**Background**

A warehouse operator keeps goods in plastic totes on racks several metres high. People on ladder trucks fetch them one at a time. The operator needs a self-driving tote-handling mast robot that takes totes from the racks, collects several on one trip and brings them to the picking stations. About 300 robots a year are wanted.

**Goals**

- Handle Euro totes of 600 x 400 x 280 mm, up to 30 kg each with contents.
- Carry five totes on board while handling a sixth, 180 kg in all.
- Serve shelves from 500 to 3,600 mm above the floor, on both sides of the aisle.
- Drive at 1.5 m/s or more and lift at 0.4 m/s or more.
- Move a tote from a shelf to its place on board, at the same height, within 10 s.
- Work three hours between charges, and recharge unattended within two.

**Constraints**

- Aisles are 1,100 mm wide between rack faces, and cross aisles 1,800 mm. The robot must turn round in a cross aisle.
- Totes stand end-on, flush with the rack face, with at least 80 mm free on each side and behind.
- Overhead clearance is 5,000 mm.
- The mezzanine allows 600 kg empty.
- The floor is dry, indoor concrete with dips up to 5 mm. Code labels lie along the lane centres, and the site has Wi-Fi.
- All wheels stay on the floor in every start and stop, emergency stops included, with full load and a tote at the top shelf.
- People share the aisles: ISO 3691-4 applies.
- The on-board supply is 48 V.

---

**Turning a tote, not the robot**

The aisle decides the layout. Five totes stacked on board, a lift and a tote in hand need a base much longer than 1,100 mm, so the robot can't turn between the racks. The tote must turn instead. A handler that only reaches left and right would serve both racks but not the stack on board. I therefore put a fork on a slewing ring in front of a mast and five trays behind it. The fork reaches left, right or back, and slews 100 degrees each way.

The base is a 1,600 mm circle cut to 1,000 mm wide. It turns on the spot in the cross aisle and leaves 50 mm a side between racks. The fork sweeps a radius of less than 450 mm about an axis 330 mm ahead of the base's centre. That stays inside the aisle and more than 30 mm from the stored totes.

**Reaching past a 600 mm tote**

With the robot centred, a tote's far end is 550 + 600 = 1,150 mm from the slew axis. Tines under the tote would need a gap below it, which the racks don't promise. They do promise 80 mm beside it, so two arms run along the sides and a finger on each swings in behind. A fixed pusher works the other way.

Drawn in, the fingers stand at 338 mm, so the arms must travel at least 812 mm. A single stage would need a rail of about 970 mm, too long for a fork that turns in this aisle. Two stages of 425 mm need only 600 mm rails. They take the fingers to 1,188 mm, and the widest point that enters the rack is 60 mm from the tote's side.

One 400 W motor with a 10:1 gearbox turns a cross shaft. A 5M belt on each side pulls the middle arm, and a 3M belt round two pulleys on that arm doubles the motion. The drive is rated at 400 N on the middle arms, so 200 N reaches the tote.

A gap of 200 mm lies between rack face and fork floor. The tote's centre is still on the shelf when its near end lands on the fork, so it doesn't tip.

The slew motor turns the fork through 25:1 and a 24:120 belt, 125:1 in all. Fork and tote come to about 5 kg m². At 180 degrees/s² that takes 16 N m, against 30 rated. A quarter turn to 90 degrees/s takes 1.5 s.

**Four metres of lift**

A fixed mast fits under 5,000 mm, so I don't need a telescopic one. A 32 mm ball screw over 3.3 m would whirl near 400 rpm, yet a 20 mm lead needs 1,200 rpm for 0.4 m/s. I use two steel-cord 8M belts, 25 mm wide, one beside each column, on a common shaft.

Carriage, fork and full tote come to about 110 kg, or 1.08 kN. The 750 W motor drives through 25:1 and a 25:30 gear pair. On a 45.8 mm pitch radius this gives about 1.4 kN and 0.48 m/s. The motor's 5 N m brake holds 5 x 30 / 0.0458 = 3.3 kN. Safety switches trip 40 mm before the rubber buffers; I estimate 33 mm to stop.

Each column is a 6063 extrusion, 159 x 50 mm, with a box at the back and a roller channel in front. At 600 columns of 4.35 m a year, a die of our own makes sense. The same section in steel would add 95 kg to the pair. The rollers need a harder track, so a 20 x 30 mm C45 rail is screwed to the front. With the whole load taken at the slew axis, 0.51 m ahead of the belts' clamped runs, and the rollers 214 mm apart, each loaded roller carries 1,080 x 0.51 / 0.214 / 2 = 1.3 kN.

The pair of columns has a second moment of about 9.6 x 10⁶ mm⁴. With 6063 that is a stiffness of 660 kN m². At its highest the fork's 0.6 kN m leans the mast forward by 0.6 x 3.9² / (2 x 660) = 7 mm at the fork, which the stored shelf positions must allow for. An emergency stop adds about 0.9 kN m, and the drives' hardest stop about 1 kN m, at the foot. There, steel gussets hold each column from both sides, and sleeves inside keep the bolts from crushing it.

**Keeping six wheels on the floor**

Two 200 mm drive wheels at the middle let the robot turn on the spot, and four castors stop it tipping. Six rigid wheels would leave a drive wheel hanging over a dip, so each drive wheel sits on a sprung arm with 11 mm of travel each way. The spring is set to 540 N at 380 mm from the pivot and the wheel stands at 250 mm. That gives 820 N, or about 960 N with the unit's own weight. A 5 mm dip takes off 105 N.

The castors have no such give, and with one over a dip the stiff frame leaves one of the four hanging. While the load lies aft, it is enough that each front castor can drop 10 mm under a light spring: 5 for a dip of its own and 5 for one under the rear castor diagonally across. Under load it still bears on the deck, so the mast keeps its footing. But a forward stop moves the load toward the nose, and then a rear castor over a dip can hang instead. Which castors need the drop, and on what guides and springs, has to be worked out; how they run over dips has to be tested.

Rated torque pulls 2 x 35 / 0.1 = 700 N. I estimate that the front castors begin to lift at 850 N. Peak torque is worth 1,800 N and the tyres grip to an estimated 1,300 N, both past that point, so the drives' current limit holds every start and stop to the rated 700 N. If one pair of castors takes all the load that the drive wheels don't, each carries 2.4 kN. They are rated for 250 kg, or 2.45 kN. A dip under both drive wheels adds 105 N to each, which makes 2.5 kN, so castors with a higher rating must replace them.

On a dusty floor, at a friction of 0.4, a wheel grips to about 350 N in a forward stop, and in a 5 mm dip to 350 x 855 / 960 = 310 N. A 2.4 N m brake would give 2.4 x 16 / 0.1 = 384 N and slide it. The brakes are therefore of 1.4 N m, 1.1 to 1.7 with their scatter. The strongest gives 1.7 x 16 / 0.1 = 272 N, or about 300 N with a tenth more for gearbox friction, and the pair's 600 N stays clear of the 850 N. But 300 N is only 10 N under the grip in a dip, so braking on dust has to be tried there.

The price is a longer stop. The weakest pair gives 2 x 1.1 x 16 / 0.1 = 352 N. With 688 kg in all, that takes 3.8 m from 1.96 m/s, besides what the robot covers before the brakes bite. The scanners' fields must be set to the whole distance, measured with full load and the weakest brake. If the scanners don't see that far, the top speed has to come down toward 1.5 m/s, from which the brakes take 2.2 m.

Each tray has a 5 mm sill in front, ramped on both sides, so that braking doesn't slide the tote out. The arms need about 190 N to pull a full tote over it.

**People, power and cables**

Scanners at nose and tail, switch edges all round and three stop buttons go to a safety controller. It takes the torque off all five drives, drops the brakes and cuts the finger servos. A camera at the base's centre reads the floor codes, and two antennas link the computer to the Wi-Fi. A 48 V, 42 Ah battery holds 2.0 kWh, which allows 670 W on average for three hours. Two copper plates at the tail charge it at 30 A. They stay dead until a switch sees the dock.

Seven cables climb a duct, hang in an energy chain beside the right column and run along the carriage. Six go on through a fixed tube in the slew ring and lie in a flat spiral that winds as the fork turns. The seventh ends at the slew switch.

**Making 300 a year**

Chassis, trays and fork support are welded from laser-cut S235, bent where needed, with sawn box tubes in the chassis. Faces that set the mast, lift motor and slew ring are milled after welding. Fork plates are cut from 6061 to keep the lifted mass down. The covers are thermoformed ABS, since injection moulds of this size don't suit 300 sets. Motors, gearboxes, rollers, the fork's rails, belts and castors are bought.

The chassis is welded and fitted out first. The mast is built lying on a bench with shaft, idlers and carriage inside, then set on two dowels. The lift motor's bracket is set from the lift shaft, and only then are its dowel holes reamed. The fork is built upward from its base, and its belts are tightened before its covers close. A hatch in the deck opens onto the computer and blade fuses.

**Against the brief**

- Totes, 30 kg each, five on board and one in hand: met for number and size. Pulling a full one over its sill takes 190 of the 200 N, so that is to be tested.
- Shelves 500 to 3,600 mm: met, 445 to 4,015 mm between the switches.
- Driving 1.5 m/s: the motors give 1.96 m/s at rated speed, but whether the scanners see far enough for 1.5 is still open. Lifting 0.4 m/s: met, 0.48.
- Transfer in 10 s: four arm strokes of 1.4 s, a slew of 1.5 s and two finger moves of 0.3 s make 7.7 s; to be tested.
- Three hours' work, two hours' charge: 42 Ah at 30 A is 1.4 h; both to be tested.
- Aisles, rack gaps and turning: met, 1,000 mm wide, 60 mm beside the tote, 1,600 mm turning circle.
- Height: met, 4,498 mm over the screw heads.
- Mass 600 kg: met. My budget was 450 kg, but the pieces add up to about 508, mostly through a heavy chassis.
- Dips of 5 mm: met for the drive wheels, which keep about 855 N. The castors are unsprung, and one in a dip can lean the mast by 5 / 770 x 4,490 = 29 mm at the top; to be tested.
- Wheels down: not met over a dip, where a castor hangs. On even floor to be tested: the current limit holds the drives to 700 N and the brakes reach about 600 N, against an estimated 850 N at which the front castors lift.
- ISO 3691-4: to be assessed and tested. With 50 mm a side nobody can stand beside the robot between racks, so the rules and the speed there must be settled with the operator before release.
- 48 V: met.

Two more weak spots remain. At rated torque the arms have only 10 N in hand at the sill. The drive's 520 N peak gives 260 N there for a moment; if a full tote needs more, the sill's ramps must be made flatter. A foot on the deck hatch bends it an estimated 1 to 3 mm, with the cables 6.5 mm below. If it bends further under a real load, it needs a rib.

**Open points**

The model that follows still has all four castors screwed to the deck. No robot is released until three points are settled:

- the castors' drop, guides, springs and load rating
- the scanners' fields, from the measured stop
- the rules and the speed between racks, with the operator

design.py (build123d, millimetres) builds the pieces and their assembly, and ends with product, the parts list, where each made piece names the folder of its shop programs. Its other words: bodies: what moves as one, the first standing still; joins: how the copies of a body hold; joints: a tree, each at 0 in the pose drawn; stops: copies that meet at the end of a range; loops: pins that close a linkage; couples: gears, screws, belts and cables; rolls: how it runs on the floor; springs: their two ends; cables: drawn only; order: each copy with the way it comes from, and how far; show: about six seconds of the product at work; along: threaded on before the wire is fixed; carries: the load of its use; yearly: how many are made in a year; spec: the ratings, loads, sizes and flows of such a product; drives: what moves each axis; tools: tool points with their payload; tolerances: datums, sizes and fits that matter, by piece. Part 1 of 6:

FILE: design.py
"""Tote-handling warehouse mast robot: a wheeled base, a ladder mast with five trays, and a lifting, slewing fork with telescopic arms."""
import math
from functools import cache

from build123d import *

# The nose points to -x and the left side to -y. Base and mast are measured from the floor between the drive wheels,
# carriage and fork from the point where the slew axis meets the fork's floor.

SIDES = (-1, 1)
UP, DOWN, AFT, FORE, RIGHT, LEFT = (0, 0, 1), (0, 0, -1), (1, 0, 0), (-1, 0, 0), (0, 1, 0), (0, -1, 0)
STANDS, HANGS = (Align.CENTER, Align.CENTER, Align.MIN), (Align.CENTER, Align.CENTER, Align.MAX)
CLEAR = {3: 3.4, 4: 4.5, 5: 5.5, 6: 6.6, 8: 9, 10: 11, 12: 13.5}  # ISO 273 clearance holes
PITCH = {3: 0.5, 4: 0.7, 5: 0.8, 6: 1, 8: 1.25, 10: 1.5, 12: 1.75}  # ISO 261 coarse threads
KEYS = {14: (5, 5, 3), 20: (6, 6, 3.5), 30: (8, 7, 4)}  # DIN 6885 by shaft: width, height, depth in the shaft
KEY_PLAY, LEAD_IN = 0.04, 0.3  # in a hub's keyway, D10; chamfer on a shaft's shoulder
SHAFT_PLAY, SEAT_GRIP = 0.02, 0.01  # comes off every shaft that a hub slides on; goes on every journal that a bearing is pressed on
HUB_GRIP, KEEPER_OUT = 0.02, 4.5  # comes off a bearing's seat in aluminium, N7; the flanged screws that keep the bearing in stand this far outside it
DOWEL, DOWEL_L, DOWEL_FIT, PIN, PIN_L = 8, 30, 0.02, 5, 20  # ISO 2338 dowels, tight by so much in their reamed holes; small dowels and ISO 8752 spring pins
TOOTH = {3: (2, 1.3), 5: (3, 2.2), 8: (5, 3.6)}  # width and depth of a clamp's groove for an HTD tooth, by pitch


def polar(r, degrees):
    return r * math.cos(math.radians(degrees)), r * math.sin(math.radians(degrees))


def circle_of(d, count, start=0):
    return [polar(d / 2, start + 360 * k / count) for k in range(count)]


def grid(us, vs):
    return [(u, v) for v in vs for u in us]


def paired(points):
    """The points on the left side, then on the right."""
    return [(x, s * y) for s in SIDES for x, y in points]


def about(centre, points):
    return [(centre[0] + u, centre[1] + v) for u, v in points]


# Base outline and bumper
BASE_R, BASE_HALF, BASE_CORNER = 800, 500, 90
BUMPER_Z, BUMPER_H, BUMPER_T, BUMPER_GRIP = 83, 34, 22, 10
BUMPER_JOINT = 579

# Chassis: two plates with box tubes between them
SKIRT_R, SKIRT_HALF, SKIRT_T = 770, 470, 4
FLOOR_Z, FLOOR_T = 36, 4
TUBE_W, TUBE_H, TUBE_WALL, TUBE_R = 40, 60, 2.5, 5
TUBE_Z = FLOOR_Z + FLOOR_T
TOP_Z, TOP_T = TUBE_Z + TUBE_H, 6
CHASSIS_Z = TOP_Z + TOP_T
WELL_X, WELL_Y = 465, 312  # the castors' wells begin here
CROSS_TUBES = (-445, -300, 192, 445)
CASTOR_TUBE_L = 234
WHEEL_OPENING = [(-62, 80), (62, 80), (62, 348), (162, 348), (162, 409), (108, 409), (108, 429), (-108, 429), (-108, 375),
                 (-226, 375), (-226, 389), (-278, 389), (-278, 337), (-226, 337), (-226, 351), (-62, 351)]
ARM_OPENING = [(-278, 351), (162, 351), (162, 429), (-125, 429), (-125, 375), (-278, 375)]  # the wheel, its arm and the head of the shock's foot bolt dip through it
TOP_WINDOWS = [(-372, 0, 86, 540), (-545, 0, 130, 170), (-150, 0, 130, 500), (535, 0, 110, 330), (385, 0, 60, 260)]  # x, y, length, width
CAMERA_HOLE, CAMERA_SCREWS = 64, [(-44, 0), (44, 0)]

# Castors and drive wheels
CASTOR_AT = [(-540, 385), (595, 385)]  # the rear pair stands far back, under the loaded trays
CASTOR_D, CASTOR_W, CASTOR_TRAIL = 75, 36, 28
CASTOR_BOLTS, CASTOR_PAD = grid((-38, 38), (-30, 30)), (104, 88, 10)
WHEEL_D, WHEEL_W, WHEEL_Y, WHEEL_WEB = 200, 50, 400, 12
WHEEL_BOLTS = circle_of(40, 6)
AXLE = (0, WHEEL_D / 2)
ARM_Y, ARM_T = 363, 12
ARM_PIVOT, SHOCK_FOOT, SHOCK_L = (-250, 60), (130, 62), 140  # the pivot lies low, so the tyre's force changes its load by only 0.24 of itself
SHOCK_HEAD = (SHOCK_FOOT[0], SHOCK_FOOT[1] + SHOCK_L)
ARM_SWING = 2.5  # degrees each way
ARM_BOLTS = grid((-35, 35), (-35, 35))  # 90 mm planetary gearbox
ARM_PILOT, FLANGE_REACH = 70, 38
BOSS_D, BOSS_L, PIVOT_D, BUSH_D = 32, 47.5, 16, 18
LUG_T, LUG_GAP, LUG_L = 10, 50, 56  # the lugs stand between the two plates, against a cross tube
NUT_WINDOW, NUT_WINDOW_Y = (48, 40), 304  # a spanner reaches the pivot's nut through the top plate
SHOCK_EYE, SHOCK_BOLT, TOWER_T = 40, 10, 12
SHOCK_SLEEVE, SHOCK_FLANGE = 18, (24, 2)  # each eye rocks on a sleeve that its screw clamps to the plate
SHOCK_Y = ARM_Y + ARM_T / 2 + SHOCK_EYE / 2
SHOCK_STROKE = (SHOCK_FOOT[0] - ARM_PIVOT[0]) * math.sin(math.radians(ARM_SWING))
SPRING_D, SPRING_WIRE, SPRING_SEAT = 36, 4.5, 16

# Base covers
WALL = 4  # thermoformed ABS
DRAFT, BLEND, COVE = 3, 12, 5
COVER_IN = BUMPER_T - BUMPER_GRIP
COVER_Z, SHELF_Z, DECK_Z, SHOULDER_Z, RAIL_Z, HOOD_Z = BUMPER_Z + BUMPER_H, 145, 208, 215, 245, 400
RAIL_IN, RAIL_OUT = 360, 458
COVE_END = [(RAIL_OUT + 10, SHELF_Z - 20), (RAIL_OUT - 30, SHELF_Z + 20)]  # the blends at the foot of the nose and the tail run out here
NOSE_R, NOSE_X, NOSE_LEAN, TAIL_X = 768, -680, 18, 655
HOOD_TOP, HOOD_FOOT, HOOD_R, HOOD_LEAN = 215, 256, 779, 8
COVER_JOINT, SEAM = 250, 1
HATCH = [(-235, 205), (-385, 303), (-385, 318)]
HATCH_BACK = [(62, 318), (62, 225), (30, 225), (30, 70), (62, 70)]
MAST_NOTCH, GUSSET_NOTCH = (92, 382), (422, 262)
ROUTER_R = 6  # inside corners that the trimming cutter leaves
SHELF_POSTS = paired([(660, 330), (735, 120)])
DECK_POSTS, HATCH_POSTS = paired([(-592, 120)]), paired([(-295, 293), (12, 62)])
LEDGE = [(-250, 197), (-400, 295), (-400, 333), (90, 333), (90, 303), (-358, 303), (-220, 213)]  # under the seam, it carries the hatch and the cover's rim
LEDGE_T, SEAL_T, SEAL_SQUEEZE = 4, 1.5, 0.5
LEDGE_TOP = DECK_Z - WALL - SEAL_T + SEAL_SQUEEZE
LEDGE_POSTS = paired([*((HATCH[0][0], y) for y in (80, 194)), *((x, HATCH[-1][1]) for x in (-378, -190, -78, 78))])
RIM_SCREWS = paired([(-243, 145)])
RAIL_POSTS, HOOD_POSTS = paired([(-300, 436), (208, 436)]), paired([(320, 436), (450, 436), (560, 284)])
TAIL_CENTRE, TAIL_PANEL_R, TAIL_PANEL_X, TAIL_PANEL_T = (TAIL_X - NOSE_R, 0), 754, 466, 2  # lies over the skirt's rim and shuts the hood's overhang
TAIL_PANEL_Z, TAIL_POST_R, TAIL_TURNS, TAIL_TAB = DECK_Z - SEAM / 2, 741, range(-36, 37, 18), (50, 24)
TAIL_POSTS = about(TAIL_CENTRE, [polar(TAIL_POST_R, turn) for turn in TAIL_TURNS])
POST_D = 16  # the posts stand in holes of the top plate
SHELF_POSTS_AT = [(e * x, y) for e in SIDES for x, y in SHELF_POSTS]
ANTENNA_AT, ANTENNA, ANTENNA_SLOT = paired([(-403, 386)]), (140, 26), (130, 18)
LAMP_TURN, LAMP_Z, LAMP, LAMP_T = 33, 202, (128, 58), 6
PANEL_AT, PANEL, PANEL_T, PANEL_HOLES = paired([(555, 358)]), (205, 88), 2, (-68, -14, 45)
BUTTON_HOLE = 22.3  # IEC 60947-5-1
FRONT_STOP = (-450, -436)
SCANNER_X, SCANNER_W, SCANNER_H, RISER_T, SCANNER_EAR, SCANNER_BAY = 718, 66, 77, 20, 44, 26

# Electrics in the base
ELECTRIC_PLATE, ELECTRIC_T = (-572, -70, 283), 6  # front, back, half width
ELECTRIC_Z = CHASSIS_Z + ELECTRIC_T
ELECTRIC_SCREWS = paired([(-562, 260), (-250, 270), (-82, 270)])
DRIVE_SOCKETS, SWITCH_SOCKETS, TWO_ENDS = ("48 V", "24 V", "STO", "CAN", "motor"), ("in", "coil", "out"), ("in", "out")
BASE_AXES = ("left wheel", "lift", "right wheel")
UNITS = {  # size, cooling fins, sockets
    "Computer": ((115, 170, 55), 12, ("floor camera", "fork camera", "24 V", "battery", "CAN", "safety", "left antenna", "right antenna")),
    "Safety controller": ((100, 200, 50), 0, ("24 V", "sounder", "contactor", "precharge", "charge", "dock", "front scanner", "rear scanner", "front stop", "mast stop", *BASE_AXES,
                                              "computer", "fork", "low limit", "high limit", "rear stop", "reset", "travel", "slew", "arms", "stop relay", "resistor", "bumper")),
    "Converter": ((75, 110, 35), 8, ("plus", "minus", "24 V")), "Sounder": ((50, 50, 35), 4, ("in",)),
    "Contactor": ((56, 56, 44), 0, SWITCH_SOCKETS), "Charge contactor": ((56, 56, 44), 0, SWITCH_SOCKETS), "Precharge relay": ((30, 36, 28), 0, SWITCH_SOCKETS),
    "Main fuse": ((30, 60, 30), 0, TWO_ENDS[::-1]), "Charge fuse": ((30, 60, 30), 0, TWO_ENDS),
    "Battery fuse block": ((36, 56, 30), 0, ("in", "converter", "precharge")), "Control fuse block": ((40, 130, 30), 0, ("in", *BASE_AXES, "safety", "IO board", "computer", "fork", "brakes")),
    "Base drive": ((85, 120, 36), 8, ("brake supply", *DRIVE_SOCKETS)), "Fork drive": ((76, 100, 30), 7, DRIVE_SOCKETS),
    "Stop relay": ((70, 56, 30), 0, ("coil", "brakes in", "brakes out", "fork in", "fork out")),
    "Brake resistor": ((165, 60, 30), 5, ("in", "thermal switch")), "Precharge resistor": ((28, 30, 15), 0, TWO_ENDS),
}
UNITS_AT = {  # the computer and every blade fuse lie under the hatch, the two bolted fuses beside the battery
    "Computer": [(-160, 178)], "Battery fuse block": [(-115, -170)], "Control fuse block": [(-190, -180)], "Base drive": [(-292, y) for y in (-170, 0, 170)],
    "Safety controller": [(-515, 150)], "Converter": [(-505, -190)], "Sounder": [(-505, -50)], "Contactor": [(-385, -200)], "Precharge relay": [(-385, -100)], "Precharge resistor": [(-385, -15)],
    "Stop relay": [(-378, 230)], "Brake resistor": [(-388, 385)], "Main fuse": [(368, -190)], "Charge fuse": [(465, -310)], "Charge contactor": [(512, -290)],
}
EAR, EAR_T = 7, 3  # a unit's screws stand this far beside its case, on ears so thick
END_PLUGGED, SOCKET_DROP, PLUG_ROOM = ("Computer", "Safety controller"), 15, 45  # their sockets look aft, with room for an RJ45 plug and its cable's bend
POWER_BOARD, POWER_AT = (90, 170), (-150, -10)
IO_BOARD, IO_AT, BOARD_T, STANDOFF = (70, 100), (-378, 125), 1.6, 8
POWER_TERMINALS = {"plus": (-22, -60), "minus": (22, -60), "left wheel": (32, -30), "lift": (32, -2), "right wheel": (32, 26), "fork": (32, 54), "resistor": (-13, 76)}
POWER_FUSES = {name: (8, POWER_TERMINALS[name][1] + 5) for name in (*BASE_AXES, "fork")} | {"resistor": (8, 76)}
IO_TERMINALS = {"supply": (-27, -25), "bus": (-27, 0), "lamps": (-27, 25), "limits": (27, -25), "buttons": (27, 12), "left finger": (0, -42), "right finger": (0, 42)}
LOOM_Z, FORK_LOOM_X = 193, -392  # the cables cross above the units, and in front of the fork's drives
DUCT, DUCT_X, DUCT_Y, DUCT_WALL = (225, 25, 60), 110, 248.5, 1.5  # on each side they pass between the guard and the mast's foot in an open duct
BATTERY, BATTERY_X = (210, 380, 220), 505
BATTERY_SCREWS = grid((-80, 80), (-205, 205))
BATTERY_SOCKET, BATTERY_MOUTH = (28, 70, 46), (-20, 185)  # y and z of its mouth: the plug is pulled to the left, along the battery's front
CHARGE_BLOCK, CHARGE_X = (50, 130, 40), 750
CHARGE_LEADS, CHARGE_HOLE, LEAD_HOLE = paired([(628, 75)]), 24, 12
CHARGE_GAP = (CHARGE_BLOCK[1] + 4, CHARGE_BLOCK[2] + 1)
CHARGE_PLATE, CHARGE_Y, CHARGE_SCREWS = (46, 30, 6), 38, paired([(-8, 19), (-8, 55)])  # the dock switch lies between the plates
CHARGE_PLATE_SCREWS = grid((-15, 15), (0,))
CHARGE_SLEEVE, TERMINAL, CONTACT_WASHER = (14, 52), (11, 17, 1.1, 6.7), (14, 1.5)  # the stud clamps metal only; the terminal's palm, reach, sheet and barrel

# Mast
COLUMN_FRONT, COLUMN_BOX, COLUMN_BACK = 148, 200, 307
COLUMN_IN, COLUMN_OUT, COLUMN_SKIN, COLUMN_WALL = 305, 355, 7, 4
COLUMN_LIP, COLUMN_WEB = (168, 342), 268
PAD_T, FOOT_T, FOOT = 19, 10, (153, 440, 262, 398)  # the pads are faced after welding
FOOT_ROWS, FOOT_SPLIT, PAD_WINDOW = (278, 382), 2, (200, 36)  # a foot is two angles, which the column's bolts draw onto it
FOOT_SCREWS, FOOT_DOWELS = grid((166, 322, 422), FOOT_ROWS), grid((245, 372), FOOT_ROWS[:1])
FOOT_Y = (FOOT[2] + FOOT[3]) / 2
COLUMN_Z, COLUMN_TOP = CHASSIS_Z + PAD_T + FOOT_T, 4482
GUSSET_T = 8
GUSSET = [(177, COLUMN_Z), (412, COLUMN_Z), (412, 230), (332, 490), (275, 490), (275, 385), (300, 375), (300, 215), (270, 180), (177, 180)]
GUSSET_BOLTS = [(225, 157), (288, 157), (290, 408), (290, 466)]
SLEEVE_D, SLEEVE_PLAY = 20, 0.5  # a sleeve passes the inner wall and clamps the thick outer one to its gusset, whatever the column's width
SLEEVE_L = COLUMN_OUT - COLUMN_SKIN - COLUMN_IN
GUIDE_X, GUIDE_Y, GUIDE_T, GUIDE_W = 138, 342, 20, 30  # the bright rail
GUIDE_Z, GUIDE_L, GUIDE_SCREW_Y = 218, 4150, (COLUMN_LIP[1] + COLUMN_OUT) / 2
GUIDE_SCREWS = [120 * k for k in range(-17, 18)]  # each is drawn to 11 kN, which keeps the seat shut under a roller beside it
GUIDE_HOLE = 7.5  # wide holes take up the scatter over four metres; the heads stand beside the rollers' track, not sunk
LEVEL, TRAY_Z = 450, 755
TRAYS = [TRAY_Z + LEVEL * k for k in range(5)]
BAR_W, BAR_H, BAR_SCREW = 30, 40, 12
BAR_HOLLOW, PLUG_HOLE = (24, 10), 14  # the bars' screws bear on the columns' inner walls, behind plugs
BAR_PIN = -9.5  # two pins beside the screws set each end of a bar, and take the twist of its tray
RUNG_X, TRAY_BAR_X = 230, COLUMN_BACK - BAR_W / 2
RUNGS = [385, *(3005 + LEVEL * k for k in range(3))]
SPARE_BARS = [TRAYS[-1] + LEVEL * k - 22 for k in (1, 2, 3)]  # holes for three more trays
TRAY_FRONT, TRAY_BACK, TRAY_HALF, TRAY_T, TRAY_LIP = 167, 755, 214, 2, 26
SILL_FRONT, SILL_CREST, SILL_H, SILL_DROP, SILL_HALF = 140, 155, 5, 17, 228
SILL_RAMPS = (30, 25)  # a tote is pushed up the first; the second holds it to 3.6 m/s2 at the least, and the arms pull it over with 190 N
FLARE_X, FLARE_L, FLARE_TURN, FLARE_Z = 198, 58, 20, 6  # the lips' ends are bent out, and centre a tote that comes 38 off the middle
TRAY_EAR, TRAY_EAR_T = (48, 24), 3  # a wear pad lies on each
TRAY_BUFFER, TRAY_BUFFER_T = (420, 40), 3  # and a strip on the back stop
TRAY_SCREW_Y, TRAY_ARM_Y, TRAY_ARM_T, TRAY_CLEAT_T = 168, 150, 3, 6
BARS = [(RUNG_X, z) for z in RUNGS] + [(TRAY_BAR_X, z - TRAY_T - BAR_H / 2) for z in TRAYS]
TOTE, TOTE_X, PAYLOAD = (600, 400, 280), 457, 30  # Euro container, and the kg that it carries
HEAD_Z, HEAD_H, HEAD_HALF, HEAD_T, HEAD_END_T, HEAD_PLAY = 4490, 120, 372, 3, 8, 0.5
HEAD_SCREWS = grid((182, 286), (4396, 4460))
HEAD_SLOT, HEAD_VENT, HEAD_VENTS = (90, 34), (36, 8), [(292, -118), (258, -152)]
COWL_X, COWL_IN, COWL_STEP, COWL_DROP, COWL_T, COWL_HOLE = 121, 130, 310, 25, 2, 10
STOP_BOX, STOP_BOX_AT = (66, 66, 48), (212, 1462)
STOP_BOX_SCREWS, STOP_LEAD = [(-25, 25), (25, -25)], [(221, 1453), (244, 320)]  # its lead enters and leaves the column

# Lift drive
BELT_X, BELT_Y, BELT_W, BELT_BACK, LIFT_TEETH = 222, 281, 25, 2.2, 36  # HTD 8M
LAND = 0.4  # a belt's cords lie this far above its pulley
SHAFT_Z, SHAFT_D, JOURNAL_D, SHAFT_HOLE = 235, 30, 20, 35
BELT_TEETH = 1085
IDLER_Z = SHAFT_Z + (BELT_TEETH - LIFT_TEETH) * 8 / 2
SHAFT_CHAMFER, PULLEY_HUB = 2, 56  # the shoulders touch the inner rings only
LIFT_BEARING = (20, 47, 14)  # 6204
HOUSING_D, HOUSING_T, HOUSING_BOSS, HOUSING_H, HOUSING_SCREWS = 80, 8, 55, 21, circle_of(67, 4)
HOUSING_SPIGOT, SPIGOT_SEAT, SPIGOT_PLAY = (50, 3), 3.5, 0.15  # the belts draw each spigot to the top of its drilled seat
WAVE_WASHER = (46.6, 39.2, 0.6, 2.2)  # outside, inside, sheet, fitted height; 3.9 free, it takes up 1.5 of the mast's width each way
SHAFT_SHIFT = WAVE_WASHER[3] / 2  # the right bearing lies on its housing's floor, the left one floats on the washer
IDLER_W, TENSION_Y, AXLE_CAP, AXLE_SLEEVE = 32, 324, (48, 5), 25
MODULE, WHEEL_TEETH, PINION_TEETH, GEAR_W, GEAR_HUB, BACKLASH = 2.5, 30, 25, 25, 12, 0.15
LIFT_MOTOR_X = BELT_X + MODULE * (WHEEL_TEETH + PINION_TEETH) / 2
LIFT_MOUNT_Y, LIFT_MOUNT_T, LIFT_FOOT_T, LIFT_PAD_T, FACING = 158, 11, 11, 11, 1  # so much is faced off each plate after welding
LIFT_OUTPUT_L, LIFT_COLLAR, PINION_CAP = 40, 4, (28, 3)  # the gearbox's shaft and its collar, from the flange; a cap holds the pinion against the collar
GEAR_Y = LIFT_MOUNT_Y + LIFT_COLLAR
LIFT_FOOT, LIFT_FOOT_Z = (LIFT_MOTOR_X - 56, LIFT_MOTOR_X + 56, 118, 232), CHASSIS_Z + LIFT_PAD_T
LIFT_MOTOR_SCREWS, LIFT_PILOT = circle_of(90, 4, 45), 60  # 80 mm gearbox
LIFT_FOOT_SCREWS, LIFT_FOOT_PINS, WASHER_T = grid((262, 324), (135, 215)), grid((293,), (135, 215)), 1.6
LIFT_MOUNT_HALF, GEAR_GUARD, GEAR_GUARD_SCREWS = 48, (-40, 52, 60, -50), (-20, 20)  # from the motor's axis; the guard's front, end, side and bottom
GUARD, GUARD_HALF, GUARD_T = [(95, 0), (128, 0), (221, 255), (247, 255)], 235, 1.5
GUARD_SCREWS, GUARD_CHEEK = [(107, y) for y in (-190, 0, 190)], (232, 26, 250)  # the cheeks' y, bottom and top
FORK_Z, LIFT_LOW, LIFT_HIGH = TRAYS[2], 405, 4055  # height of the fork's floor, as drawn and on the buffers
LIFT_TRAVEL = 520  # a third switch sees the fork at this height, where it rides at full speed
BUFFER_X, BUFFER_Y, BUFFER_D, BUFFER_H = 183, 320, 30, 30
STOP_BLOCK_W, STOP_BLOCK_H, STOP_BLOCK_SCREW = 28, 44, 12
LIMIT_X, LIMIT_T, LIMIT_LEAD = 225, 6, 40  # the limit switches trip this far before the buffers; the brake stops the loaded fork in 33
SENSOR, SENSOR_SCREW = (16, 40, 12), 12

# Energy chain on the right column
CHAIN_X, CHAIN_Y, CHAIN_T, CHAIN_W, CHAIN_R = 147, 410, 25, 50, 55
CHAIN_TOP, CHAIN_LOOP, CHAIN_STRAND, CHAIN_END, CHAIN_SCREWS = 2400, 1000, 17, 110, (25, 85)
TROUGH_X, TROUGH_Y, TROUGH_Z, TROUGH_T = 134, 437, 252, 2
TROUGH_SCREWS = [(330, 560 + 295 * k) for k in range(7)]
RISER, RISER_X, RISER_Z = (40, 25, 2000), 186, 370  # the fork's cables climb in a duct on the trough's outer face, clear of all that moves

# Carriage, from the fork's datum
SLEW_X = -330
CHEEK, CHEEK_Y, CHEEK_T = (385, 525, -183, 138), 317.5, 15  # front, back, bottom, top
ROLLER_D, ROLLER_W, ROLLER_STUD, ROLLER_ZS, ROLLER_PLAY = 30, 14, 25, (-96, 118), 0.05  # the play is set by the eccentric studs
SIDE_ROLLER_D, SIDE_ROLLER_W, SIDE_ROLLER_ZS = 19, 11, (-56, 80)  # the rails are set to them in their wide holes
SIDE_ROLLER_STUD, SIDE_ROLLER_SHANK, SIDE_ROLLER_SEAT = 20, 10, 8.02  # KR19: the plain shank lies in a reamed seat, the thread behind it
ROLLER_XS = [GUIDE_X - SLEW_X + s * (GUIDE_T / 2 + ROLLER_D / 2 + ROLLER_PLAY) for s in SIDES]
SIDE_ROLLER_X = GUIDE_X - SLEW_X - SIDE_ROLLER_W / 2 - 1
BEAM_W, BEAM_H = 80, 60
BEAM_X, BEAM_Z = CHEEK[0] + BEAM_W / 2, CHEEK[2] + BEAM_H / 2
BEAM_SCREWS, BEAM_DOWELS = grid((-22, 22), (-17, 17)), grid((-21.5, 21.5), (0,))  # the dowels take the fork's moment, in holes reamed through plate and beam together
SUPPORT_BOLTS = grid((BEAM_X - 22, BEAM_X + 22), (-170, -100, 100, 170))
SUPPORT_Z, SUPPORT_T, SUPPORT_R, RIB_Y, RIB_T = CHEEK[2] + BEAM_H, 12, 152, 138, 8
SUPPORT_TOP = SUPPORT_Z + SUPPORT_T
SUPPORT_WINDOW = [(112, 36), (228, 36), (228, 112), (370, 112), (370, 36), (382, 36)]  # the slew motor lies in it
HEEL_W, HEEL_SCREWS = 60, (-18, 18)  # a heel on each rib is screwed to the beam's face
CLAMP_Z, CLAMP_L, CLAMP_T, CLAMP_IN, ANCHOR_SCREWS = -4, 116, 20, 255, (-24, 24)
CLAMP_PLATE = (56, 10)  # holds seven teeth of each end of the belt
CLAMP_SCREWS = grid((-19, 19), (-40, -8, 8, 40))  # across the belt and along it
CHAIN_ARM, CHAIN_ARM_T, CHAIN_ARM_Z, CHAIN_ARM_H = [(386, 326.5), (420, 326.5), (420, 364.5), (596, 364.5)], 3, 105, 56
CHAIN_ARM_SCREWS = (-16, 16)
CHAIN_ARM_TIES, CHEEK_TIES, RIB_TIES = grid((440, 500), (-22, 22)), grid((395,), (-95, 20)), grid((70, 185, 300), (-17,))  # cable ties hold the fork's cables here, and one round the beam
CABLE_TIE_HOLE, RIB_TIE_HOLE = 4.5, 8  # for ties 3.6 wide

# Slew
RING, RING_IN, RING_OUT = (90, 210, 25), circle_of(112, 12), circle_of(187, 12, 15)  # crossed roller ring
RING_SEAT, RING_PLAY, RING_RELIEF = 2, 0.2, (160, 3)  # milled into the welded support: the outer ring's register, and room under the inner ring
RING_Z = SUPPORT_TOP - RING_SEAT
SLEW_TEETH, SMALL_TEETH, SLEW_C, SLEW_BELT_Z = 120, 24, 150.1, -76  # HTD 5M, belt 700 long
SMALL_MOTOR_SCREWS, SMALL_PILOT, SMALL_SHAFT, SMALL_OUTPUT_L = circle_of(70, 4, 45), 50, 14, 35  # 60 mm gearbox
SLEW_PAD, SLEW_MOUNT_T, SLEW_MOUNT_SCREWS, SLEW_TAKE_UP = (80, 24, 10), 8, grid((-24, 24), (-52, 52)), 5  # the gearbox stands close under its pulley
SLEW_MOTOR_Z = SUPPORT_TOP + SLEW_PAD[2]
BEVEL_BOX, BEVEL_DROP, SLEW_STAGE, SLEW_ADAPTER, SLEW_SERVO = 65, 70, 40, 28, (60, 70, 34)  # the planetary stage lies in line with the motor; its size, stator and brake
SLEW_INPUT = (BEVEL_BOX / 2 + SLEW_STAGE + SLEW_ADAPTER, 0, BEVEL_BOX / 2 - BEVEL_DROP)
CABLE_TUBE, CABLE_TUBE_WALL, CABLE_TUBE_TOP = 60, 2, -48  # stands still in the ring's bore, and carries the cables up to their loop
SLEW_HUB, SLEW_BORE, SLEW_PILOT = 134, 80, 4
SLEW_RANGE, PEG_R, PEG_TURN = 100, 124, 71

# Fork
PLATE_Z, PLATE_T, PLATE_NOSE, PLATE_TIP = -60, 10, 412, 335
PLATE_TOP = PLATE_Z + PLATE_T
PLATE_WINDOWS = paired([(-165, 135), (-20, 150), (230, 130)])
PAN, PAN_HALF, PAN_FOOT, PAN_T, PAN_WINDOW = (-258, 315), 214, 237, 1.5, (290, 40, 140)
PAN_SCREWS = paired([(x, 229) for x in (-180, 40, 250)])
PAN_MOUTH = (320, 350, 10)  # the floor leads a tote in: where its ramp begins and ends, and how far it drops
INNER_Y, INNER_T, MIDDLE_T, FIXED_T, RAIL_H = 220, 6, 8, 8, 16
MIDDLE_Y = INNER_Y + INNER_T + RAIL_H
FIXED_Y = MIDDLE_Y + MIDDLE_T + RAIL_H
FIXED, MIDDLE, INNER = (-305, 335, PLATE_TOP, 205), (-320, 290, 20, 178), (-305, 356, 45, 205)  # from, to, bottom, top
FIXED_SCREWS = range(-260, 311, 95)
STROKE = 425  # of each stage
RAIL_L, RAIL_BLOCKS, RAIL_SCREWS = 600, (-271, -154), (-240, -200, -80, 40, 160, 280)  # miniature rail 15, with 8 to spare at each end of the stroke
BLOCK_SCREWS = grid((-10, 10), (-12.5, 12.5))
STAGES = [(-3, 75), (-11, 130)]  # the middle of each stage's rail
END_STOPS, END_STOP, END_STOP_SCREWS = [(-215, 40), (-225, 162)], (36, 14, 14), grid((-5, 5), (0,))  # the block that moves with each stage
END_BUFFER = 10  # diameter and height of the rubber buffer on each of its ends
REACH_SHAFT_X, REACH_C, REACH_BELT_Y, REACH_BELT_BACK = -283, 580, 253, 1.7  # HTD 5M
REACH_BEARING, REACH_BUSH = (12, 28, 8), (20, 10, 26, 3)  # 6001; a sintered bush beside the motor's belt: outside, length, flange
REACH_TAKE_UP, REACH_MOTOR_TAKE_UP, DOUBLER_TAKE_UP = 6, 2.5, 4  # the idlers, the motor and one clamp of each doubler slide so far to tighten the belts
REACH_CLAMP_X, REACH_CLAMP, REACH_CLAMP_T = -213, (80, 30, 18), 8
REACH_BELT_W, DOUBLER_W, REACH_JAW = 15, 9, (-13, 17.5)  # the jaw's edges, from the middle arm
SQUEEZE = {3: 0.1, 5: 0.2}  # a shut jaw presses the back of its belt so much, by pitch
REACH_MOTOR_C, REACH_MOTOR_TURN, REACH_MOUNT_Y, REACH_MOUNT_T = 90, 165, 100, 10
REACH_MOUNT_TOP, BELT_GUARD, BELT_GUARD_SCREWS = 36, (-10, 99, 50, -50), (45, 80)  # from the motor's axis; the guard's front, end, side and bottom
DOUBLER_X, DOUBLER_C, DOUBLER_Z, DOUBLER_BACK = -305, 579, 186, 0.9  # HTD 3M
DOUBLER_SLEEVE, DOUBLER_FOOT, DOUBLER_BORE = (8, 14), (14, 3), 5.3  # each idler turns on a steel sleeve, whose foot is clamped in a notch of the arm's edge
DOUBLER_SEAT = DOUBLER_Z - DOUBLER_SLEEVE[1] / 2 - DOUBLER_FOOT[1]
DOUBLER_CLAMPS, DOUBLER_SCREW_Z = (-240, -195, 232), 197  # two on the inner arm for the belt's ends, one on the fixed arm
DOUBLER_JAW, DOUBLER_SPACER_T = (40, -6, 19, 5), 8  # length, both edges from the screws, thickness
TIE, TIE_X, TIE_Z, TIE_SCREW = (12, 30), -313, 160, 8
LEAD_HOLES = [(278, 150.5), (178, 105.5)]  # the finger's lead passes the fixed and the middle arm
LEAD_CHAINS = [(250, 40, 150.5), (150, -60, 105.5)]  # it rolls in a small energy chain in each gap: x of the upper end, of the lower end, and z of the upper run
LEAD_CHAIN, LEAD_CHAIN_R, LEAD_END, LEAD_LUG = 7, 22.5, (20, 12.5), 8.5  # height, bend, length and reach of an end bracket, and how far its screw lies toward the other run
LEAD_SHELF, LEAD_SHELF_X, LEAD_SHELF_SCREWS = (265, 8, 14), (-72, -165), grid((-90, 90), (0,))  # carries the lower run
STRIP, STRIP_T, STRIP_SCREWS = (-262, 320, 47, 59), 1.5, (105, 285)  # the bright strip on which a tote rubs
STIFFENER, STIFFENER_AT, STIFFENER_SCREWS = (350, 10, 10), (75, 147), grid(range(-160, 161, 80), (0,))  # a row of screws holds a bar behind each inner arm
SPARE_SCREWS = grid((30,), (100, 124))  # for the guides of narrower totes
PUSHER_X, PUSHER_T, PUSHER_ZS = -268, 3, (50, 62, 104, 170, 192)  # its bottom, the edges of its two flanges, its top
PUSHER_SCREWS = [(-291, z) for z in (71, 95, 181)]
FINGER_X, FINGER_Z, FINGER_L, FINGER_W, FINGER_T = 338, 100, 80, 16, 6
FINGER_Y = INNER_Y + INNER_T + 10
FINGER_HEEL, FINGER_PLAY = 18, 0.1  # the finger leans on its window and its heel on a yoke, both set with a feeler
YOKE_T, YOKE_Z, YOKE_GAP, YOKE_LEG = 15, 91, 44, 12
YOKE_X = FINGER_X - FINGER_PLAY - YOKE_T / 2
YOKE_SCREWS = [(YOKE_X, YOKE_Z + s * (YOKE_GAP + YOKE_LEG) / 2) for s in SIDES]
SERVO_SCREWS = grid((-36, -10), (-24, 6))
BULKHEAD_X, BULKHEAD_HALF, BULKHEAD_TOP, BULKHEAD_T = -331, 96, 219, 4
BULKHEAD_HOLE, BULKHEAD_HOLE_Z = 40, 48
BULKHEAD_SCREWS, BATTEN_SCREWS, BATTEN = [(-308, y) for y in (-70, 0, 70)], (-70, 0, 70), 25
FORK_DRIVE_AT = [(-47, 128), (47, 128)]
FORK_IO_AT, FORK_CAMERA_X, TOTE_SENSOR_AT = (180, 0), 312, (288, 56)
ARMS_SENSOR_Z, ARMS_SENSOR_H, ARMS_TAG_H = 100, 30, 18  # with the arms drawn in, a coded tag on the pusher's back stands 8 before the switch
SHELL_BOTTOM, SHELL_TOP, WELL_END, WELL_HALF = -78, 218, -279, 228
FLANK_R, FLANK_Y, FLANK_X, FLANK_ENDS, FLANK_TURN = 930, 342, 10, (WELL_END + SEAM, 350), 27  # the shell is three formed pieces, with a seam across the well's end
SHELL_MID = (SHELL_BOTTOM + SHELL_TOP) / 2
GROOVE_Z, GROOVE, VENT_X, VENT = 78, (16, 3), -250, (46, 12)
BROW_R, BROW_CORNER, BROW_Z, CHIN_Z = 423, 40, 216, -70
SNOUT_X, SNOUT_R, SNOUT_HALF, SNOUT_Z = -440, 330, 143, 226
SNOUT_DRAFT = 1  # the nose's walls lean so that it leaves its tool
COVER_BOSS_D, COVER_BOSS_X = 20, 170
COVER_BOSSES = grid((FLANK_X - COVER_BOSS_X, FLANK_X + COVER_BOSS_X), (13, 167))
COVER_ACCESS, COVER_ACCESS_D = COVER_BOSSES[2:], 11  # the upper screws and their key pass through the drawn-in arms


def pitch_r(teeth, pitch):
    return teeth * pitch / (2 * math.pi)


def tip_r(teeth, pitch):
    """Radius over the teeth of an HTD pulley, ISO 13050."""
    return pitch_r(teeth, pitch) - {3: 0.381, 5: 0.572, 8: 0.686}[pitch]


LIFT_R, REACH_R, DOUBLER_R = tip_r(LIFT_TEETH, 8), tip_r(SMALL_TEETH, 5), tip_r(SMALL_TEETH, 3)
BELT_FACE_X = BELT_X - SLEW_X - LIFT_R - BELT_BACK  # the back of the lift belt's front run
REACH_SHAFT_Z = MIDDLE[2] - REACH_CLAMP[2] - REACH_BELT_BACK - REACH_R
REACH_MOTOR = about((REACH_SHAFT_X, REACH_SHAFT_Z), [polar(REACH_MOTOR_C, REACH_MOTOR_TURN)])[0]
REACH_MOTOR_BELT_Y = REACH_MOUNT_Y + REACH_MOUNT_T + 18.5
REACH_KEEPERS = about((REACH_SHAFT_X, REACH_SHAFT_Z), circle_of(REACH_BEARING[1] + 2 * KEEPER_OUT, 2, 90))
STOP_BLOCKS = [LIFT_LOW + CHEEK[2] - BUFFER_H - STOP_BLOCK_H / 2, LIFT_HIGH + CHEEK[3] + BUFFER_H + STOP_BLOCK_H / 2]
LIMITS = [z + CHAIN_ARM_Z + s * (CHAIN_ARM_H / 2 - LIMIT_LEAD) for s, z in zip(SIDES, (LIFT_LOW, LIFT_HIGH))] + [LIFT_TRAVEL + CHAIN_ARM_Z]  # the chain arm passes 2 above their faces
STOP_BLOCK_SCREWS = [(BUFFER_X, z + s * STOP_BLOCK_SCREW) for z in STOP_BLOCKS for s in SIDES]
LIFT_KEY_L, SMALL_KEY_L, KEY_BACK = 32, 20, 7  # a small key lies this far toward its pulley's hub
WHEEL_HUB_Y = GEAR_Y + GEAR_W + 2 * GEAR_HUB  # the wheel's hub points away from the gearbox, the pinion's toward it
LIFT_KEYS, PINION_KEY = [10 - BELT_Y, WHEEL_HUB_Y - LIFT_KEY_L / 2, BELT_Y - 10], (LIFT_COLLAR + LIFT_OUTPUT_L) / 2
REACH_KEYS = [KEY_BACK - REACH_BELT_Y, REACH_MOTOR_BELT_Y - KEY_BACK, REACH_BELT_Y - KEY_BACK]


# ---------------------------------------------------------------- features

def at(x, y, z, way=UP, across=None):
    """A place whose z axis points along way: out of the work, for a screw or a hole."""
    return Location(Plane((x, y, z), x_dir=across or (RIGHT if abs(way[0]) > 0.9 else AFT), z_dir=way))


def side(s):
    return (0, s, 0)


def rounds(points, d):
    """Round holes in the open sketch."""
    with Locations(*points):
        Circle(d / 2, mode=Mode.SUBTRACT)


def holes(places, d, depth):
    """Holes in the open part, each running into it from its place."""
    with Locations(*places):
        Cylinder(d / 2, depth, align=HANGS, mode=Mode.SUBTRACT)


def countersinks(places, d):
    """Seats for ISO 10642 heads."""
    with Locations(*places):
        Cone(d / 2, 1.12 * d + 0.1, 0.62 * d + 0.1, align=HANGS, mode=Mode.SUBTRACT)


def block(x0, x1, y0, y1, z0, z1, mode=Mode.ADD):
    with Locations(((x0 + x1) / 2, (y0 + y1) / 2, (z0 + z1) / 2)):
        Box(abs(x1 - x0), abs(y1 - y0), abs(z1 - z0), mode=mode)


def disc(d, z0, z1, mode=Mode.ADD):
    with Locations((0, 0, (z0 + z1) / 2)):
        Cylinder(d / 2, abs(z1 - z0), mode=mode)


def outline(points, r):
    """A polygon with every corner rounded."""
    with BuildSketch() as shape:
        Polygon(*points, align=None)
        fillet(shape.vertices(), r)
    return shape.sketch


def panel(u0, u1, v0, v1, r=3):
    return outline([(u0, v0), (u1, v0), (u1, v1), (u0, v1)], r)


def symmetric(points):
    """One side's points, and their mirror images on the way back."""
    return [*points, *((u, -v) for u, v in reversed(points))]


def bent(points, t, r):
    """The section of a sheet t thick whose middle line runs through the points, bent to the inside radius r."""
    with BuildSketch() as section:
        with BuildLine():
            FilletPolyline(*points, radius=r + t / 2)
        trace(line_width=t)
    return section.sketch


def wrapped(r1, r2, c):
    """What a band encloses that runs round a circle r1 at the origin and a circle r2 at c along x."""
    a = math.degrees(math.acos((r1 - r2) / c))
    (u1, v1), (u2, v2) = polar(r1, a), polar(r2, a)
    with BuildSketch() as shape:
        with BuildLine():
            Line((u1, v1), (c + u2, v2))
            ThreePointArc((c + u2, v2), (c + r2, 0), (c + u2, -v2))
            Line((c + u2, -v2), (u1, -v1))
            ThreePointArc((u1, -v1), (-r1, 0), (u1, v1))
        make_face()
    return shape.sketch


def keyed_bore(d):
    """A hub's bore with its DIN 6885 keyway toward x."""
    w, h, deep = KEYS[d]
    with BuildSketch() as bore:
        Circle(d / 2)
        Rectangle(d / 2 + h - deep + 0.3, w + KEY_PLAY, align=(Align.MIN, Align.CENTER))
    return bore.sketch


def key_top(d):
    return d / 2 + KEYS[d][1] - KEYS[d][2]


def keyway(d, length, z):
    """The seat of a DIN 6885 A key on the x side of a shaft along z."""
    w, _, deep = KEYS[d]
    with BuildPart() as seat:
        with BuildSketch(Plane.YZ.offset(d / 2 - deep)):
            with Locations((0, z)):
                SlotOverall(length, w, rotation=90)
        extrude(amount=deep + 1)
    return seat.part


def groove_places(length, pitch):
    count = length // pitch
    return [(k - (count - 1) / 2) * pitch for k in range(count)]


def tooth_grooves(length, pitch, y0, y1):
    """The grooves of a belt clamp, for a belt along x."""
    with BuildSketch() as grooves:
        with Locations(*[(x, (y0 + y1) / 2) for x in groove_places(length, pitch)]):
            SlotCenterToCenter(y1 - y0, TOOTH[pitch][0], rotation=90)
    return grooves.sketch


def base_plan(inset):
    with BuildSketch() as plan:
        Circle(BASE_R - inset)
        Rectangle(2 * BASE_R + 2, 2 * (BASE_HALF - inset), mode=Mode.INTERSECT)
        fillet([v for v in plan.vertices() if abs(v.Y) > 1], BASE_CORNER - inset)
    return plan.sketch


def board_holes(size):
    """One at each corner; the power board, into which fuses are pressed, has two more."""
    u, v = (length / 2 - 4.5 for length in size)
    return grid((-u, u), (-v, 0, v) if size == POWER_BOARD else (-v, v))


def ears(unit):
    return [(0, s * (UNITS[unit][0][1] / 2 + EAR)) for s in SIDES]


def sockets(unit):
    (length, width, _), _, names = UNITS[unit]
    return {name: (length / 2 - 9, (k - (len(names) - 1) / 2) * width / (len(names) + 0.5)) for k, name in enumerate(names)}


def unit_z(x, y):
    """Units stand on the electronics plate, or beside it on the chassis."""
    return ELECTRIC_Z if x < ELECTRIC_PLATE[1] and abs(y) < ELECTRIC_PLATE[2] else CHASSIS_Z


def unit_screws(z):
    return [p for unit, places in UNITS_AT.items() for c in places if unit_z(*c) == z for p in about(c, ears(unit))]


def stop_pair(stage):
    """The two blocks between which a stage's own block runs."""
    (x, z), reach = END_STOPS[stage], END_STOP[0] + END_BUFFER
    return [(x - reach, z), (x + STROKE + reach, z)]


def stop_screws(stops):
    return [p for stop in stops for p in about(stop, END_STOP_SCREWS)]


def lead_ends(stage):
    """The upper and the lower end of a stage's energy chain."""
    upper, lower, z = LEAD_CHAINS[stage]
    return [(upper, z), (lower, z - 2 * LEAD_CHAIN_R)]


def lead_shelf(stage):
    return LEAD_SHELF_X[stage], lead_ends(stage)[1][1] - (LEAD_CHAIN + LEAD_SHELF[1]) / 2


def still_screws(stage):
    """The screws of what stands still in a stage's gap: both stops, and the chain's upper end."""
    return stop_screws(stop_pair(stage)) + about(lead_ends(stage)[0], [(0, -LEAD_LUG)])


def moving_screws(stage):
    """The screws of what moves in it: the stop, and the chain's lower end."""
    return stop_screws([END_STOPS[stage]]) + about(lead_ends(stage)[1], [(0, LEAD_LUG)])


def shelf_screws(stage):
    return about(lead_shelf(stage), LEAD_SHELF_SCREWS)


def rail_screws(stage):
    return about(STAGES[stage], [(x, 0) for x in RAIL_SCREWS])


def block_screws(stage):
    return [p for x in RAIL_BLOCKS for p in about((STAGES[stage][0] + x, STAGES[stage][1]), BLOCK_SCREWS)]


def doubler_screws(which):
    return [(DOUBLER_CLAMPS[which] + u, DOUBLER_SCREW_Z) for u in (-12, 12)]


# ---------------------------------------------------------------- chassis

def make_floor_plate():
    with BuildPart() as plate:
        with BuildSketch():
            Circle(SKIRT_R)
            add(outline(symmetric([(-BASE_R, WELL_Y), (-WELL_X, WELL_Y), (-WELL_X, SKIRT_HALF), (WELL_X, SKIRT_HALF), (WELL_X, WELL_Y), (BASE_R, WELL_Y)]), 4), mode=Mode.INTERSECT)
            for s in SIDES:
                add(outline([(x, s * y) for x, y in ARM_OPENING], 4), mode=Mode.SUBTRACT)
            rounds([(0, 0)], 2 * CAMERA_HOLE)
            rounds(about((CHARGE_X, 0), CHARGE_SCREWS), CLEAR[6])
        extrude(amount=FLOOR_T)
    return plate.part


def make_top_plate():
    with BuildPart() as plate:
        with BuildSketch():
            add(base_plan(COVER_IN))
            for s in SIDES:
                add(outline([(x, s * y) for x, y in WHEEL_OPENING], 5), mode=Mode.SUBTRACT)
            for x, y, length, width in TOP_WINDOWS:
                with Locations((x, y)):
                    RectangleRounded(length, width, 15, mode=Mode.SUBTRACT)
            with Locations(*paired([(ARM_PIVOT[0], NUT_WINDOW_Y)])):
                RectangleRounded(*NUT_WINDOW, 8, mode=Mode.SUBTRACT)
            rounds([(0, 0)], CAMERA_HOLE)
            rounds(CHARGE_LEADS, CHARGE_HOLE)
            rounds(SHELF_POSTS_AT + DECK_POSTS + HATCH_POSTS + LEDGE_POSTS + RAIL_POSTS + HOOD_POSTS + TAIL_POSTS, POST_D + 0.2)
            rounds([p for c in paired(CASTOR_AT) for p in about(c, CASTOR_BOLTS)], CLEAR[8])
            rounds(about((BATTERY_X, 0), BATTERY_SCREWS), 6)
            rounds(unit_screws(CHASSIS_Z), 4)
            rounds(ELECTRIC_SCREWS + GUARD_SCREWS + CAMERA_SCREWS + paired([(x, SCANNER_EAR) for x in (-SCANNER_X, SCANNER_X)]), 5)
        extrude(amount=TOP_T)
    return plate.part


def box_tube(length, vent=True):
    with BuildPart() as tube:
        with BuildSketch(Plane.YZ):
            RectangleRounded(TUBE_W, TUBE_H, TUBE_R)
            RectangleRounded(TUBE_W - 2 * TUBE_WALL, TUBE_H - 2 * TUBE_WALL, TUBE_R - TUBE_WALL, mode=Mode.SUBTRACT)
        extrude(amount=length / 2, both=True)
        if vent:  # for welding
            holes([at(0, TUBE_W / 2, 0, RIGHT)], 6, TUBE_WALL)
    return tube.part


def make_side_tube():
    with BuildPart() as tube:
        add(box_tube(2 * WELL_X, vent=False))
        holes([at(x, TUBE_W / 2, z - TUBE_Z - TUBE_H / 2, RIGHT) for x, z in (ARM_PIVOT, SHOCK_FOOT)], SHOCK_FLANGE[0] + 2, TUBE_W)  # for the pivot's bolt and the shock absorber's
    return tube.part


def make_cross_tube():
    return box_tube(2 * (SKIRT_HALF - TUBE_W))


def make_castor_tube():
    return box_tube(CASTOR_TUBE_L)


SKIRT_TURN = math.degrees(math.asin(WELL_Y / SKIRT_R))

def make_front_skirt():
    with BuildPart() as skirt:
        with BuildSketch(Plane.XY.rotated((0, 0, -SKIRT_TURN))):
            with BuildLine():
                CenterArc((0, 0), SKIRT_R - SKIRT_T / 2, 0, 2 * SKIRT_TURN)
            trace(line_width=SKIRT_T)
        extrude(amount=TUBE_H)
    return skirt.part


def make_tail_skirt():
    with BuildPart() as skirt:
        add(make_front_skirt())
        block(CHARGE_X, BASE_R, -CHARGE_GAP[0] / 2, CHARGE_GAP[0] / 2, 0, CHARGE_GAP[1], Mode.SUBTRACT)
    return skirt.part


def make_pivot_lug():
    front = CROSS_TUBES[1] + TUBE_W / 2 - ARM_PIVOT[0]
    with BuildPart() as lug:
        with BuildSketch(Plane.XZ):
            add(panel(front, front + LUG_L, TUBE_Z - ARM_PIVOT[1], TOP_Z - ARM_PIVOT[1], 2))
            rounds([(0, 0)], PIVOT_D + 0.2)
        extrude(amount=LUG_T / 2, both=True)
    return lug.part


def make_shock_tower():
    rise = SHOCK_HEAD[1] - CHASSIS_Z
    with BuildPart() as tower:
        with BuildSketch(Plane.XZ) as shape:
            Polygon((-20, -rise), (50, -rise), (14, 16), (-16, 16), align=None)
            fillet(shape.vertices().group_by(Axis.Y)[-1], 12)
            rounds([(0, 0)], SHOCK_BOLT)
        extrude(amount=TOWER_T / 2, both=True)
    return tower.part


def make_mast_pad():
    with BuildPart() as pad:
        with BuildSketch():
            add(panel(FOOT[0], FOOT[1], FOOT[2] - FOOT_Y, FOOT[3] - FOOT_Y, 10))
            with Locations(((FOOT[0] + FOOT[1]) / 2, 0)):
                SlotOverall(*PAD_WINDOW, mode=Mode.SUBTRACT)
            rounds(about((0, -FOOT_Y), FOOT_SCREWS), 12)
            rounds(about((0, -FOOT_Y), FOOT_DOWELS), DOWEL - DOWEL_FIT)
        extrude(amount=PAD_T)
    return pad.part


def make_castor_pad():
    with BuildPart() as pad:
        with BuildSketch():
            RectangleRounded(*CASTOR_PAD[:2], 8)
            RectangleRounded(48, 48, 8, mode=Mode.SUBTRACT)
            rounds(CASTOR_BOLTS, 8)
        extrude(amount=CASTOR_PAD[2])
    return pad.part


def make_motor_pad():
    with BuildPart() as pad:
        with BuildSketch():
            add(panel(*LIFT_FOOT, 10))
            rounds(LIFT_FOOT_SCREWS, 8)
            rounds(LIFT_FOOT_PINS, PIN - DOWEL_FIT)
        extrude(amount=LIFT_PAD_T)
    return pad.part


def post(top, screw=5):
    height = top - TOP_Z
    with BuildPart() as bar:
        disc(POST_D, 0, height)
        holes([at(0, 0, height)], screw, 16)
    return bar.part


def make_shelf_post():
    return post(SHELF_Z - WALL)


def make_deck_post():
    return post(DECK_Z - WALL)


def make_rail_post():
    return post(RAIL_Z - WALL)


def make_ledge_post():
    return post(LEDGE_TOP - LEDGE_T, 4)


def make_tail_post():
    return post(TAIL_PANEL_Z)


def bumper_ring():
    with BuildPart() as ring:
        with BuildSketch():
            add(base_plan(0))
            add(base_plan(BUMPER_T), mode=Mode.SUBTRACT)
        extrude(amount=BUMPER_H)
        rims = ring.faces().filter_by(Plane.XY)
        fillet([e for f in rims for e in f.outer_wire().edges()], 8)
        with BuildSketch(Plane.XY.offset(TOP_Z - BUMPER_Z)):  # the groove that grips the top plate
            add(base_plan(COVER_IN))
        extrude(amount=TOP_T, mode=Mode.SUBTRACT)
    return ring.part


def make_end_bumper():
    with BuildPart() as edge:
        add(bumper_ring())
        block(BUMPER_JOINT, BASE_R + 1, -BASE_R, BASE_R, -1, BUMPER_H + 1, Mode.INTERSECT)
    return edge.part


def make_side_bumper():
    with BuildPart() as edge:
        add(bumper_ring())
        block(SEAM - BUMPER_JOINT, BUMPER_JOINT - SEAM, 0, BASE_R, -1, BUMPER_H + 1, Mode.INTERSECT)
    return edge.part


# ---------------------------------------------------------------- running gear

def make_castor_plate():
    with BuildPart() as plate:
        with BuildSketch():
            RectangleRounded(96, 80, 8)
            rounds(CASTOR_BOLTS, CLEAR[8])
        extrude(amount=-4)
        disc(60, -4, -10)  # ball race
        disc(14, -10, -16.2)  # king pin
        disc(22, -16.2, -19)
    return plate.part


def make_castor_fork():
    axle = (-CASTOR_TRAIL, CASTOR_D / 2 - TOP_Z)
    with BuildPart() as fork:
        with BuildSketch(Plane.XZ):
            add(outline([(26, -11), (-28, -11), (axle[0] - 14, axle[1] - 12), (axle[0] + 8, axle[1] - 12), (26, -22)], 3))
        extrude(amount=CASTOR_W / 2 + 5, both=True)
        block(-60, 60, -CASTOR_W / 2 - 1, CASTOR_W / 2 + 1, -16, -TOP_Z, Mode.SUBTRACT)
        disc(62, -10.1, -16)
        disc(14.1, 0, -20, Mode.SUBTRACT)
        with Locations(at(axle[0], 0, axle[1], RIGHT)):
            Cylinder(6, CASTOR_W + 10)
    return fork.part


def make_castor_wheel():
    with BuildPart() as wheel:
        Cylinder(CASTOR_D / 2, CASTOR_W)
        fillet(wheel.edges().filter_by(GeomType.CIRCLE), 4)
        holes([at(0, 0, s * CASTOR_W / 2, (0, 0, s)) for s in SIDES], 52, 3)
        Cylinder(12, CASTOR_W + 1.6)
        Hole(6.05)
    return wheel.part


def make_wheel_arm():
    (px, pz), (sx, sz) = about((0, -AXLE[1]), [ARM_PIVOT, SHOCK_FOOT])
    with BuildPart() as arm:
        with BuildSketch(Plane.XZ):
            add(outline([(px - 23, pz + 38), (-110, 12), (-52, 52), (52, 52), (58, -2), (sx + 16, sz + 13), (sx + 16, sz - 16), (-52, -54), (px - 23, pz - 24)], 11))
            rounds([(0, 0)], ARM_PILOT)
            rounds(ARM_BOLTS, CLEAR[6])
            rounds([(px, pz)], BOSS_D + 0.3)
            rounds([(sx, sz)], SHOCK_BOLT)
        extrude(amount=ARM_T / 2, both=True)
    return arm.part


def make_pivot_boss():
    with BuildPart() as boss:
        Cylinder(BOSS_D / 2, BOSS_L)
        Hole(BUSH_D / 2)
        chamfer(boss.edges().filter_by(GeomType.CIRCLE), 0.5)
    return boss.part


def make_pivot_bush():
    with BuildPart() as bush:
        disc(BUSH_D, 0, -11)
        disc(24, 0, 1)
        Hole((PIVOT_D + 0.06) / 2)
    return bush.part


def servo_body(size, z, length, brake):
    """A servo motor that hangs from z: flange, stator, brake, encoder cap and two plugs on its y side."""
    with BuildPart() as motor:
        with BuildSketch(Plane.XY.offset(z)) as section:
            Rectangle(size, size)
            chamfer(section.vertices(), size / 10)
        extrude(amount=-length - brake)
        for seam in {10, length - 4, length + brake - 6}:
            with BuildSketch(Plane.XY.offset(z - seam)):
                Rectangle(size + 2, size + 2)
                RectangleRounded(size - 3, size - 3, size / 4, mode=Mode.SUBTRACT)
            extrude(amount=-1.5, mode=Mode.SUBTRACT)
        disc(size - 10, z - length - brake, z - length - brake - 22)
        with Locations(*[at(x, size / 2, z - length - brake + 18, RIGHT) for x in (-12, 12)]):
            Cylinder(8, 14, align=STANDS)
    return motor.part


def make_wheel_motor():
    with BuildPart() as case:
        with BuildSketch():
            RectangleRounded(90, 90, 8)
        extrude(amount=-16)
        disc(ARM_PILOT - 0.1, 0, ARM_T)
        disc(86, -16, -84)  # two planetary stages
        add(servo_body(80, -84, 115, 40))
        holes([at(0, 0, ARM_T)], 50.1, 38)  # output bearings and lip seal
        disc(56.1, -26, -18, Mode.SUBTRACT)
        holes([at(x, y, 0) for x, y in ARM_BOLTS], 6, 14)
    return case.part


def make_wheel_flange():
    with BuildPart() as output:
        disc(50, -25.9, FLANGE_REACH)
        disc(56, -25.9, -18.1)
        disc(25 - SHAFT_PLAY, FLANGE_REACH, FLANGE_REACH + 6)  # pilot
        holes([at(x, y, FLANGE_REACH) for x, y in WHEEL_BOLTS], 6, 16)
    return output.part
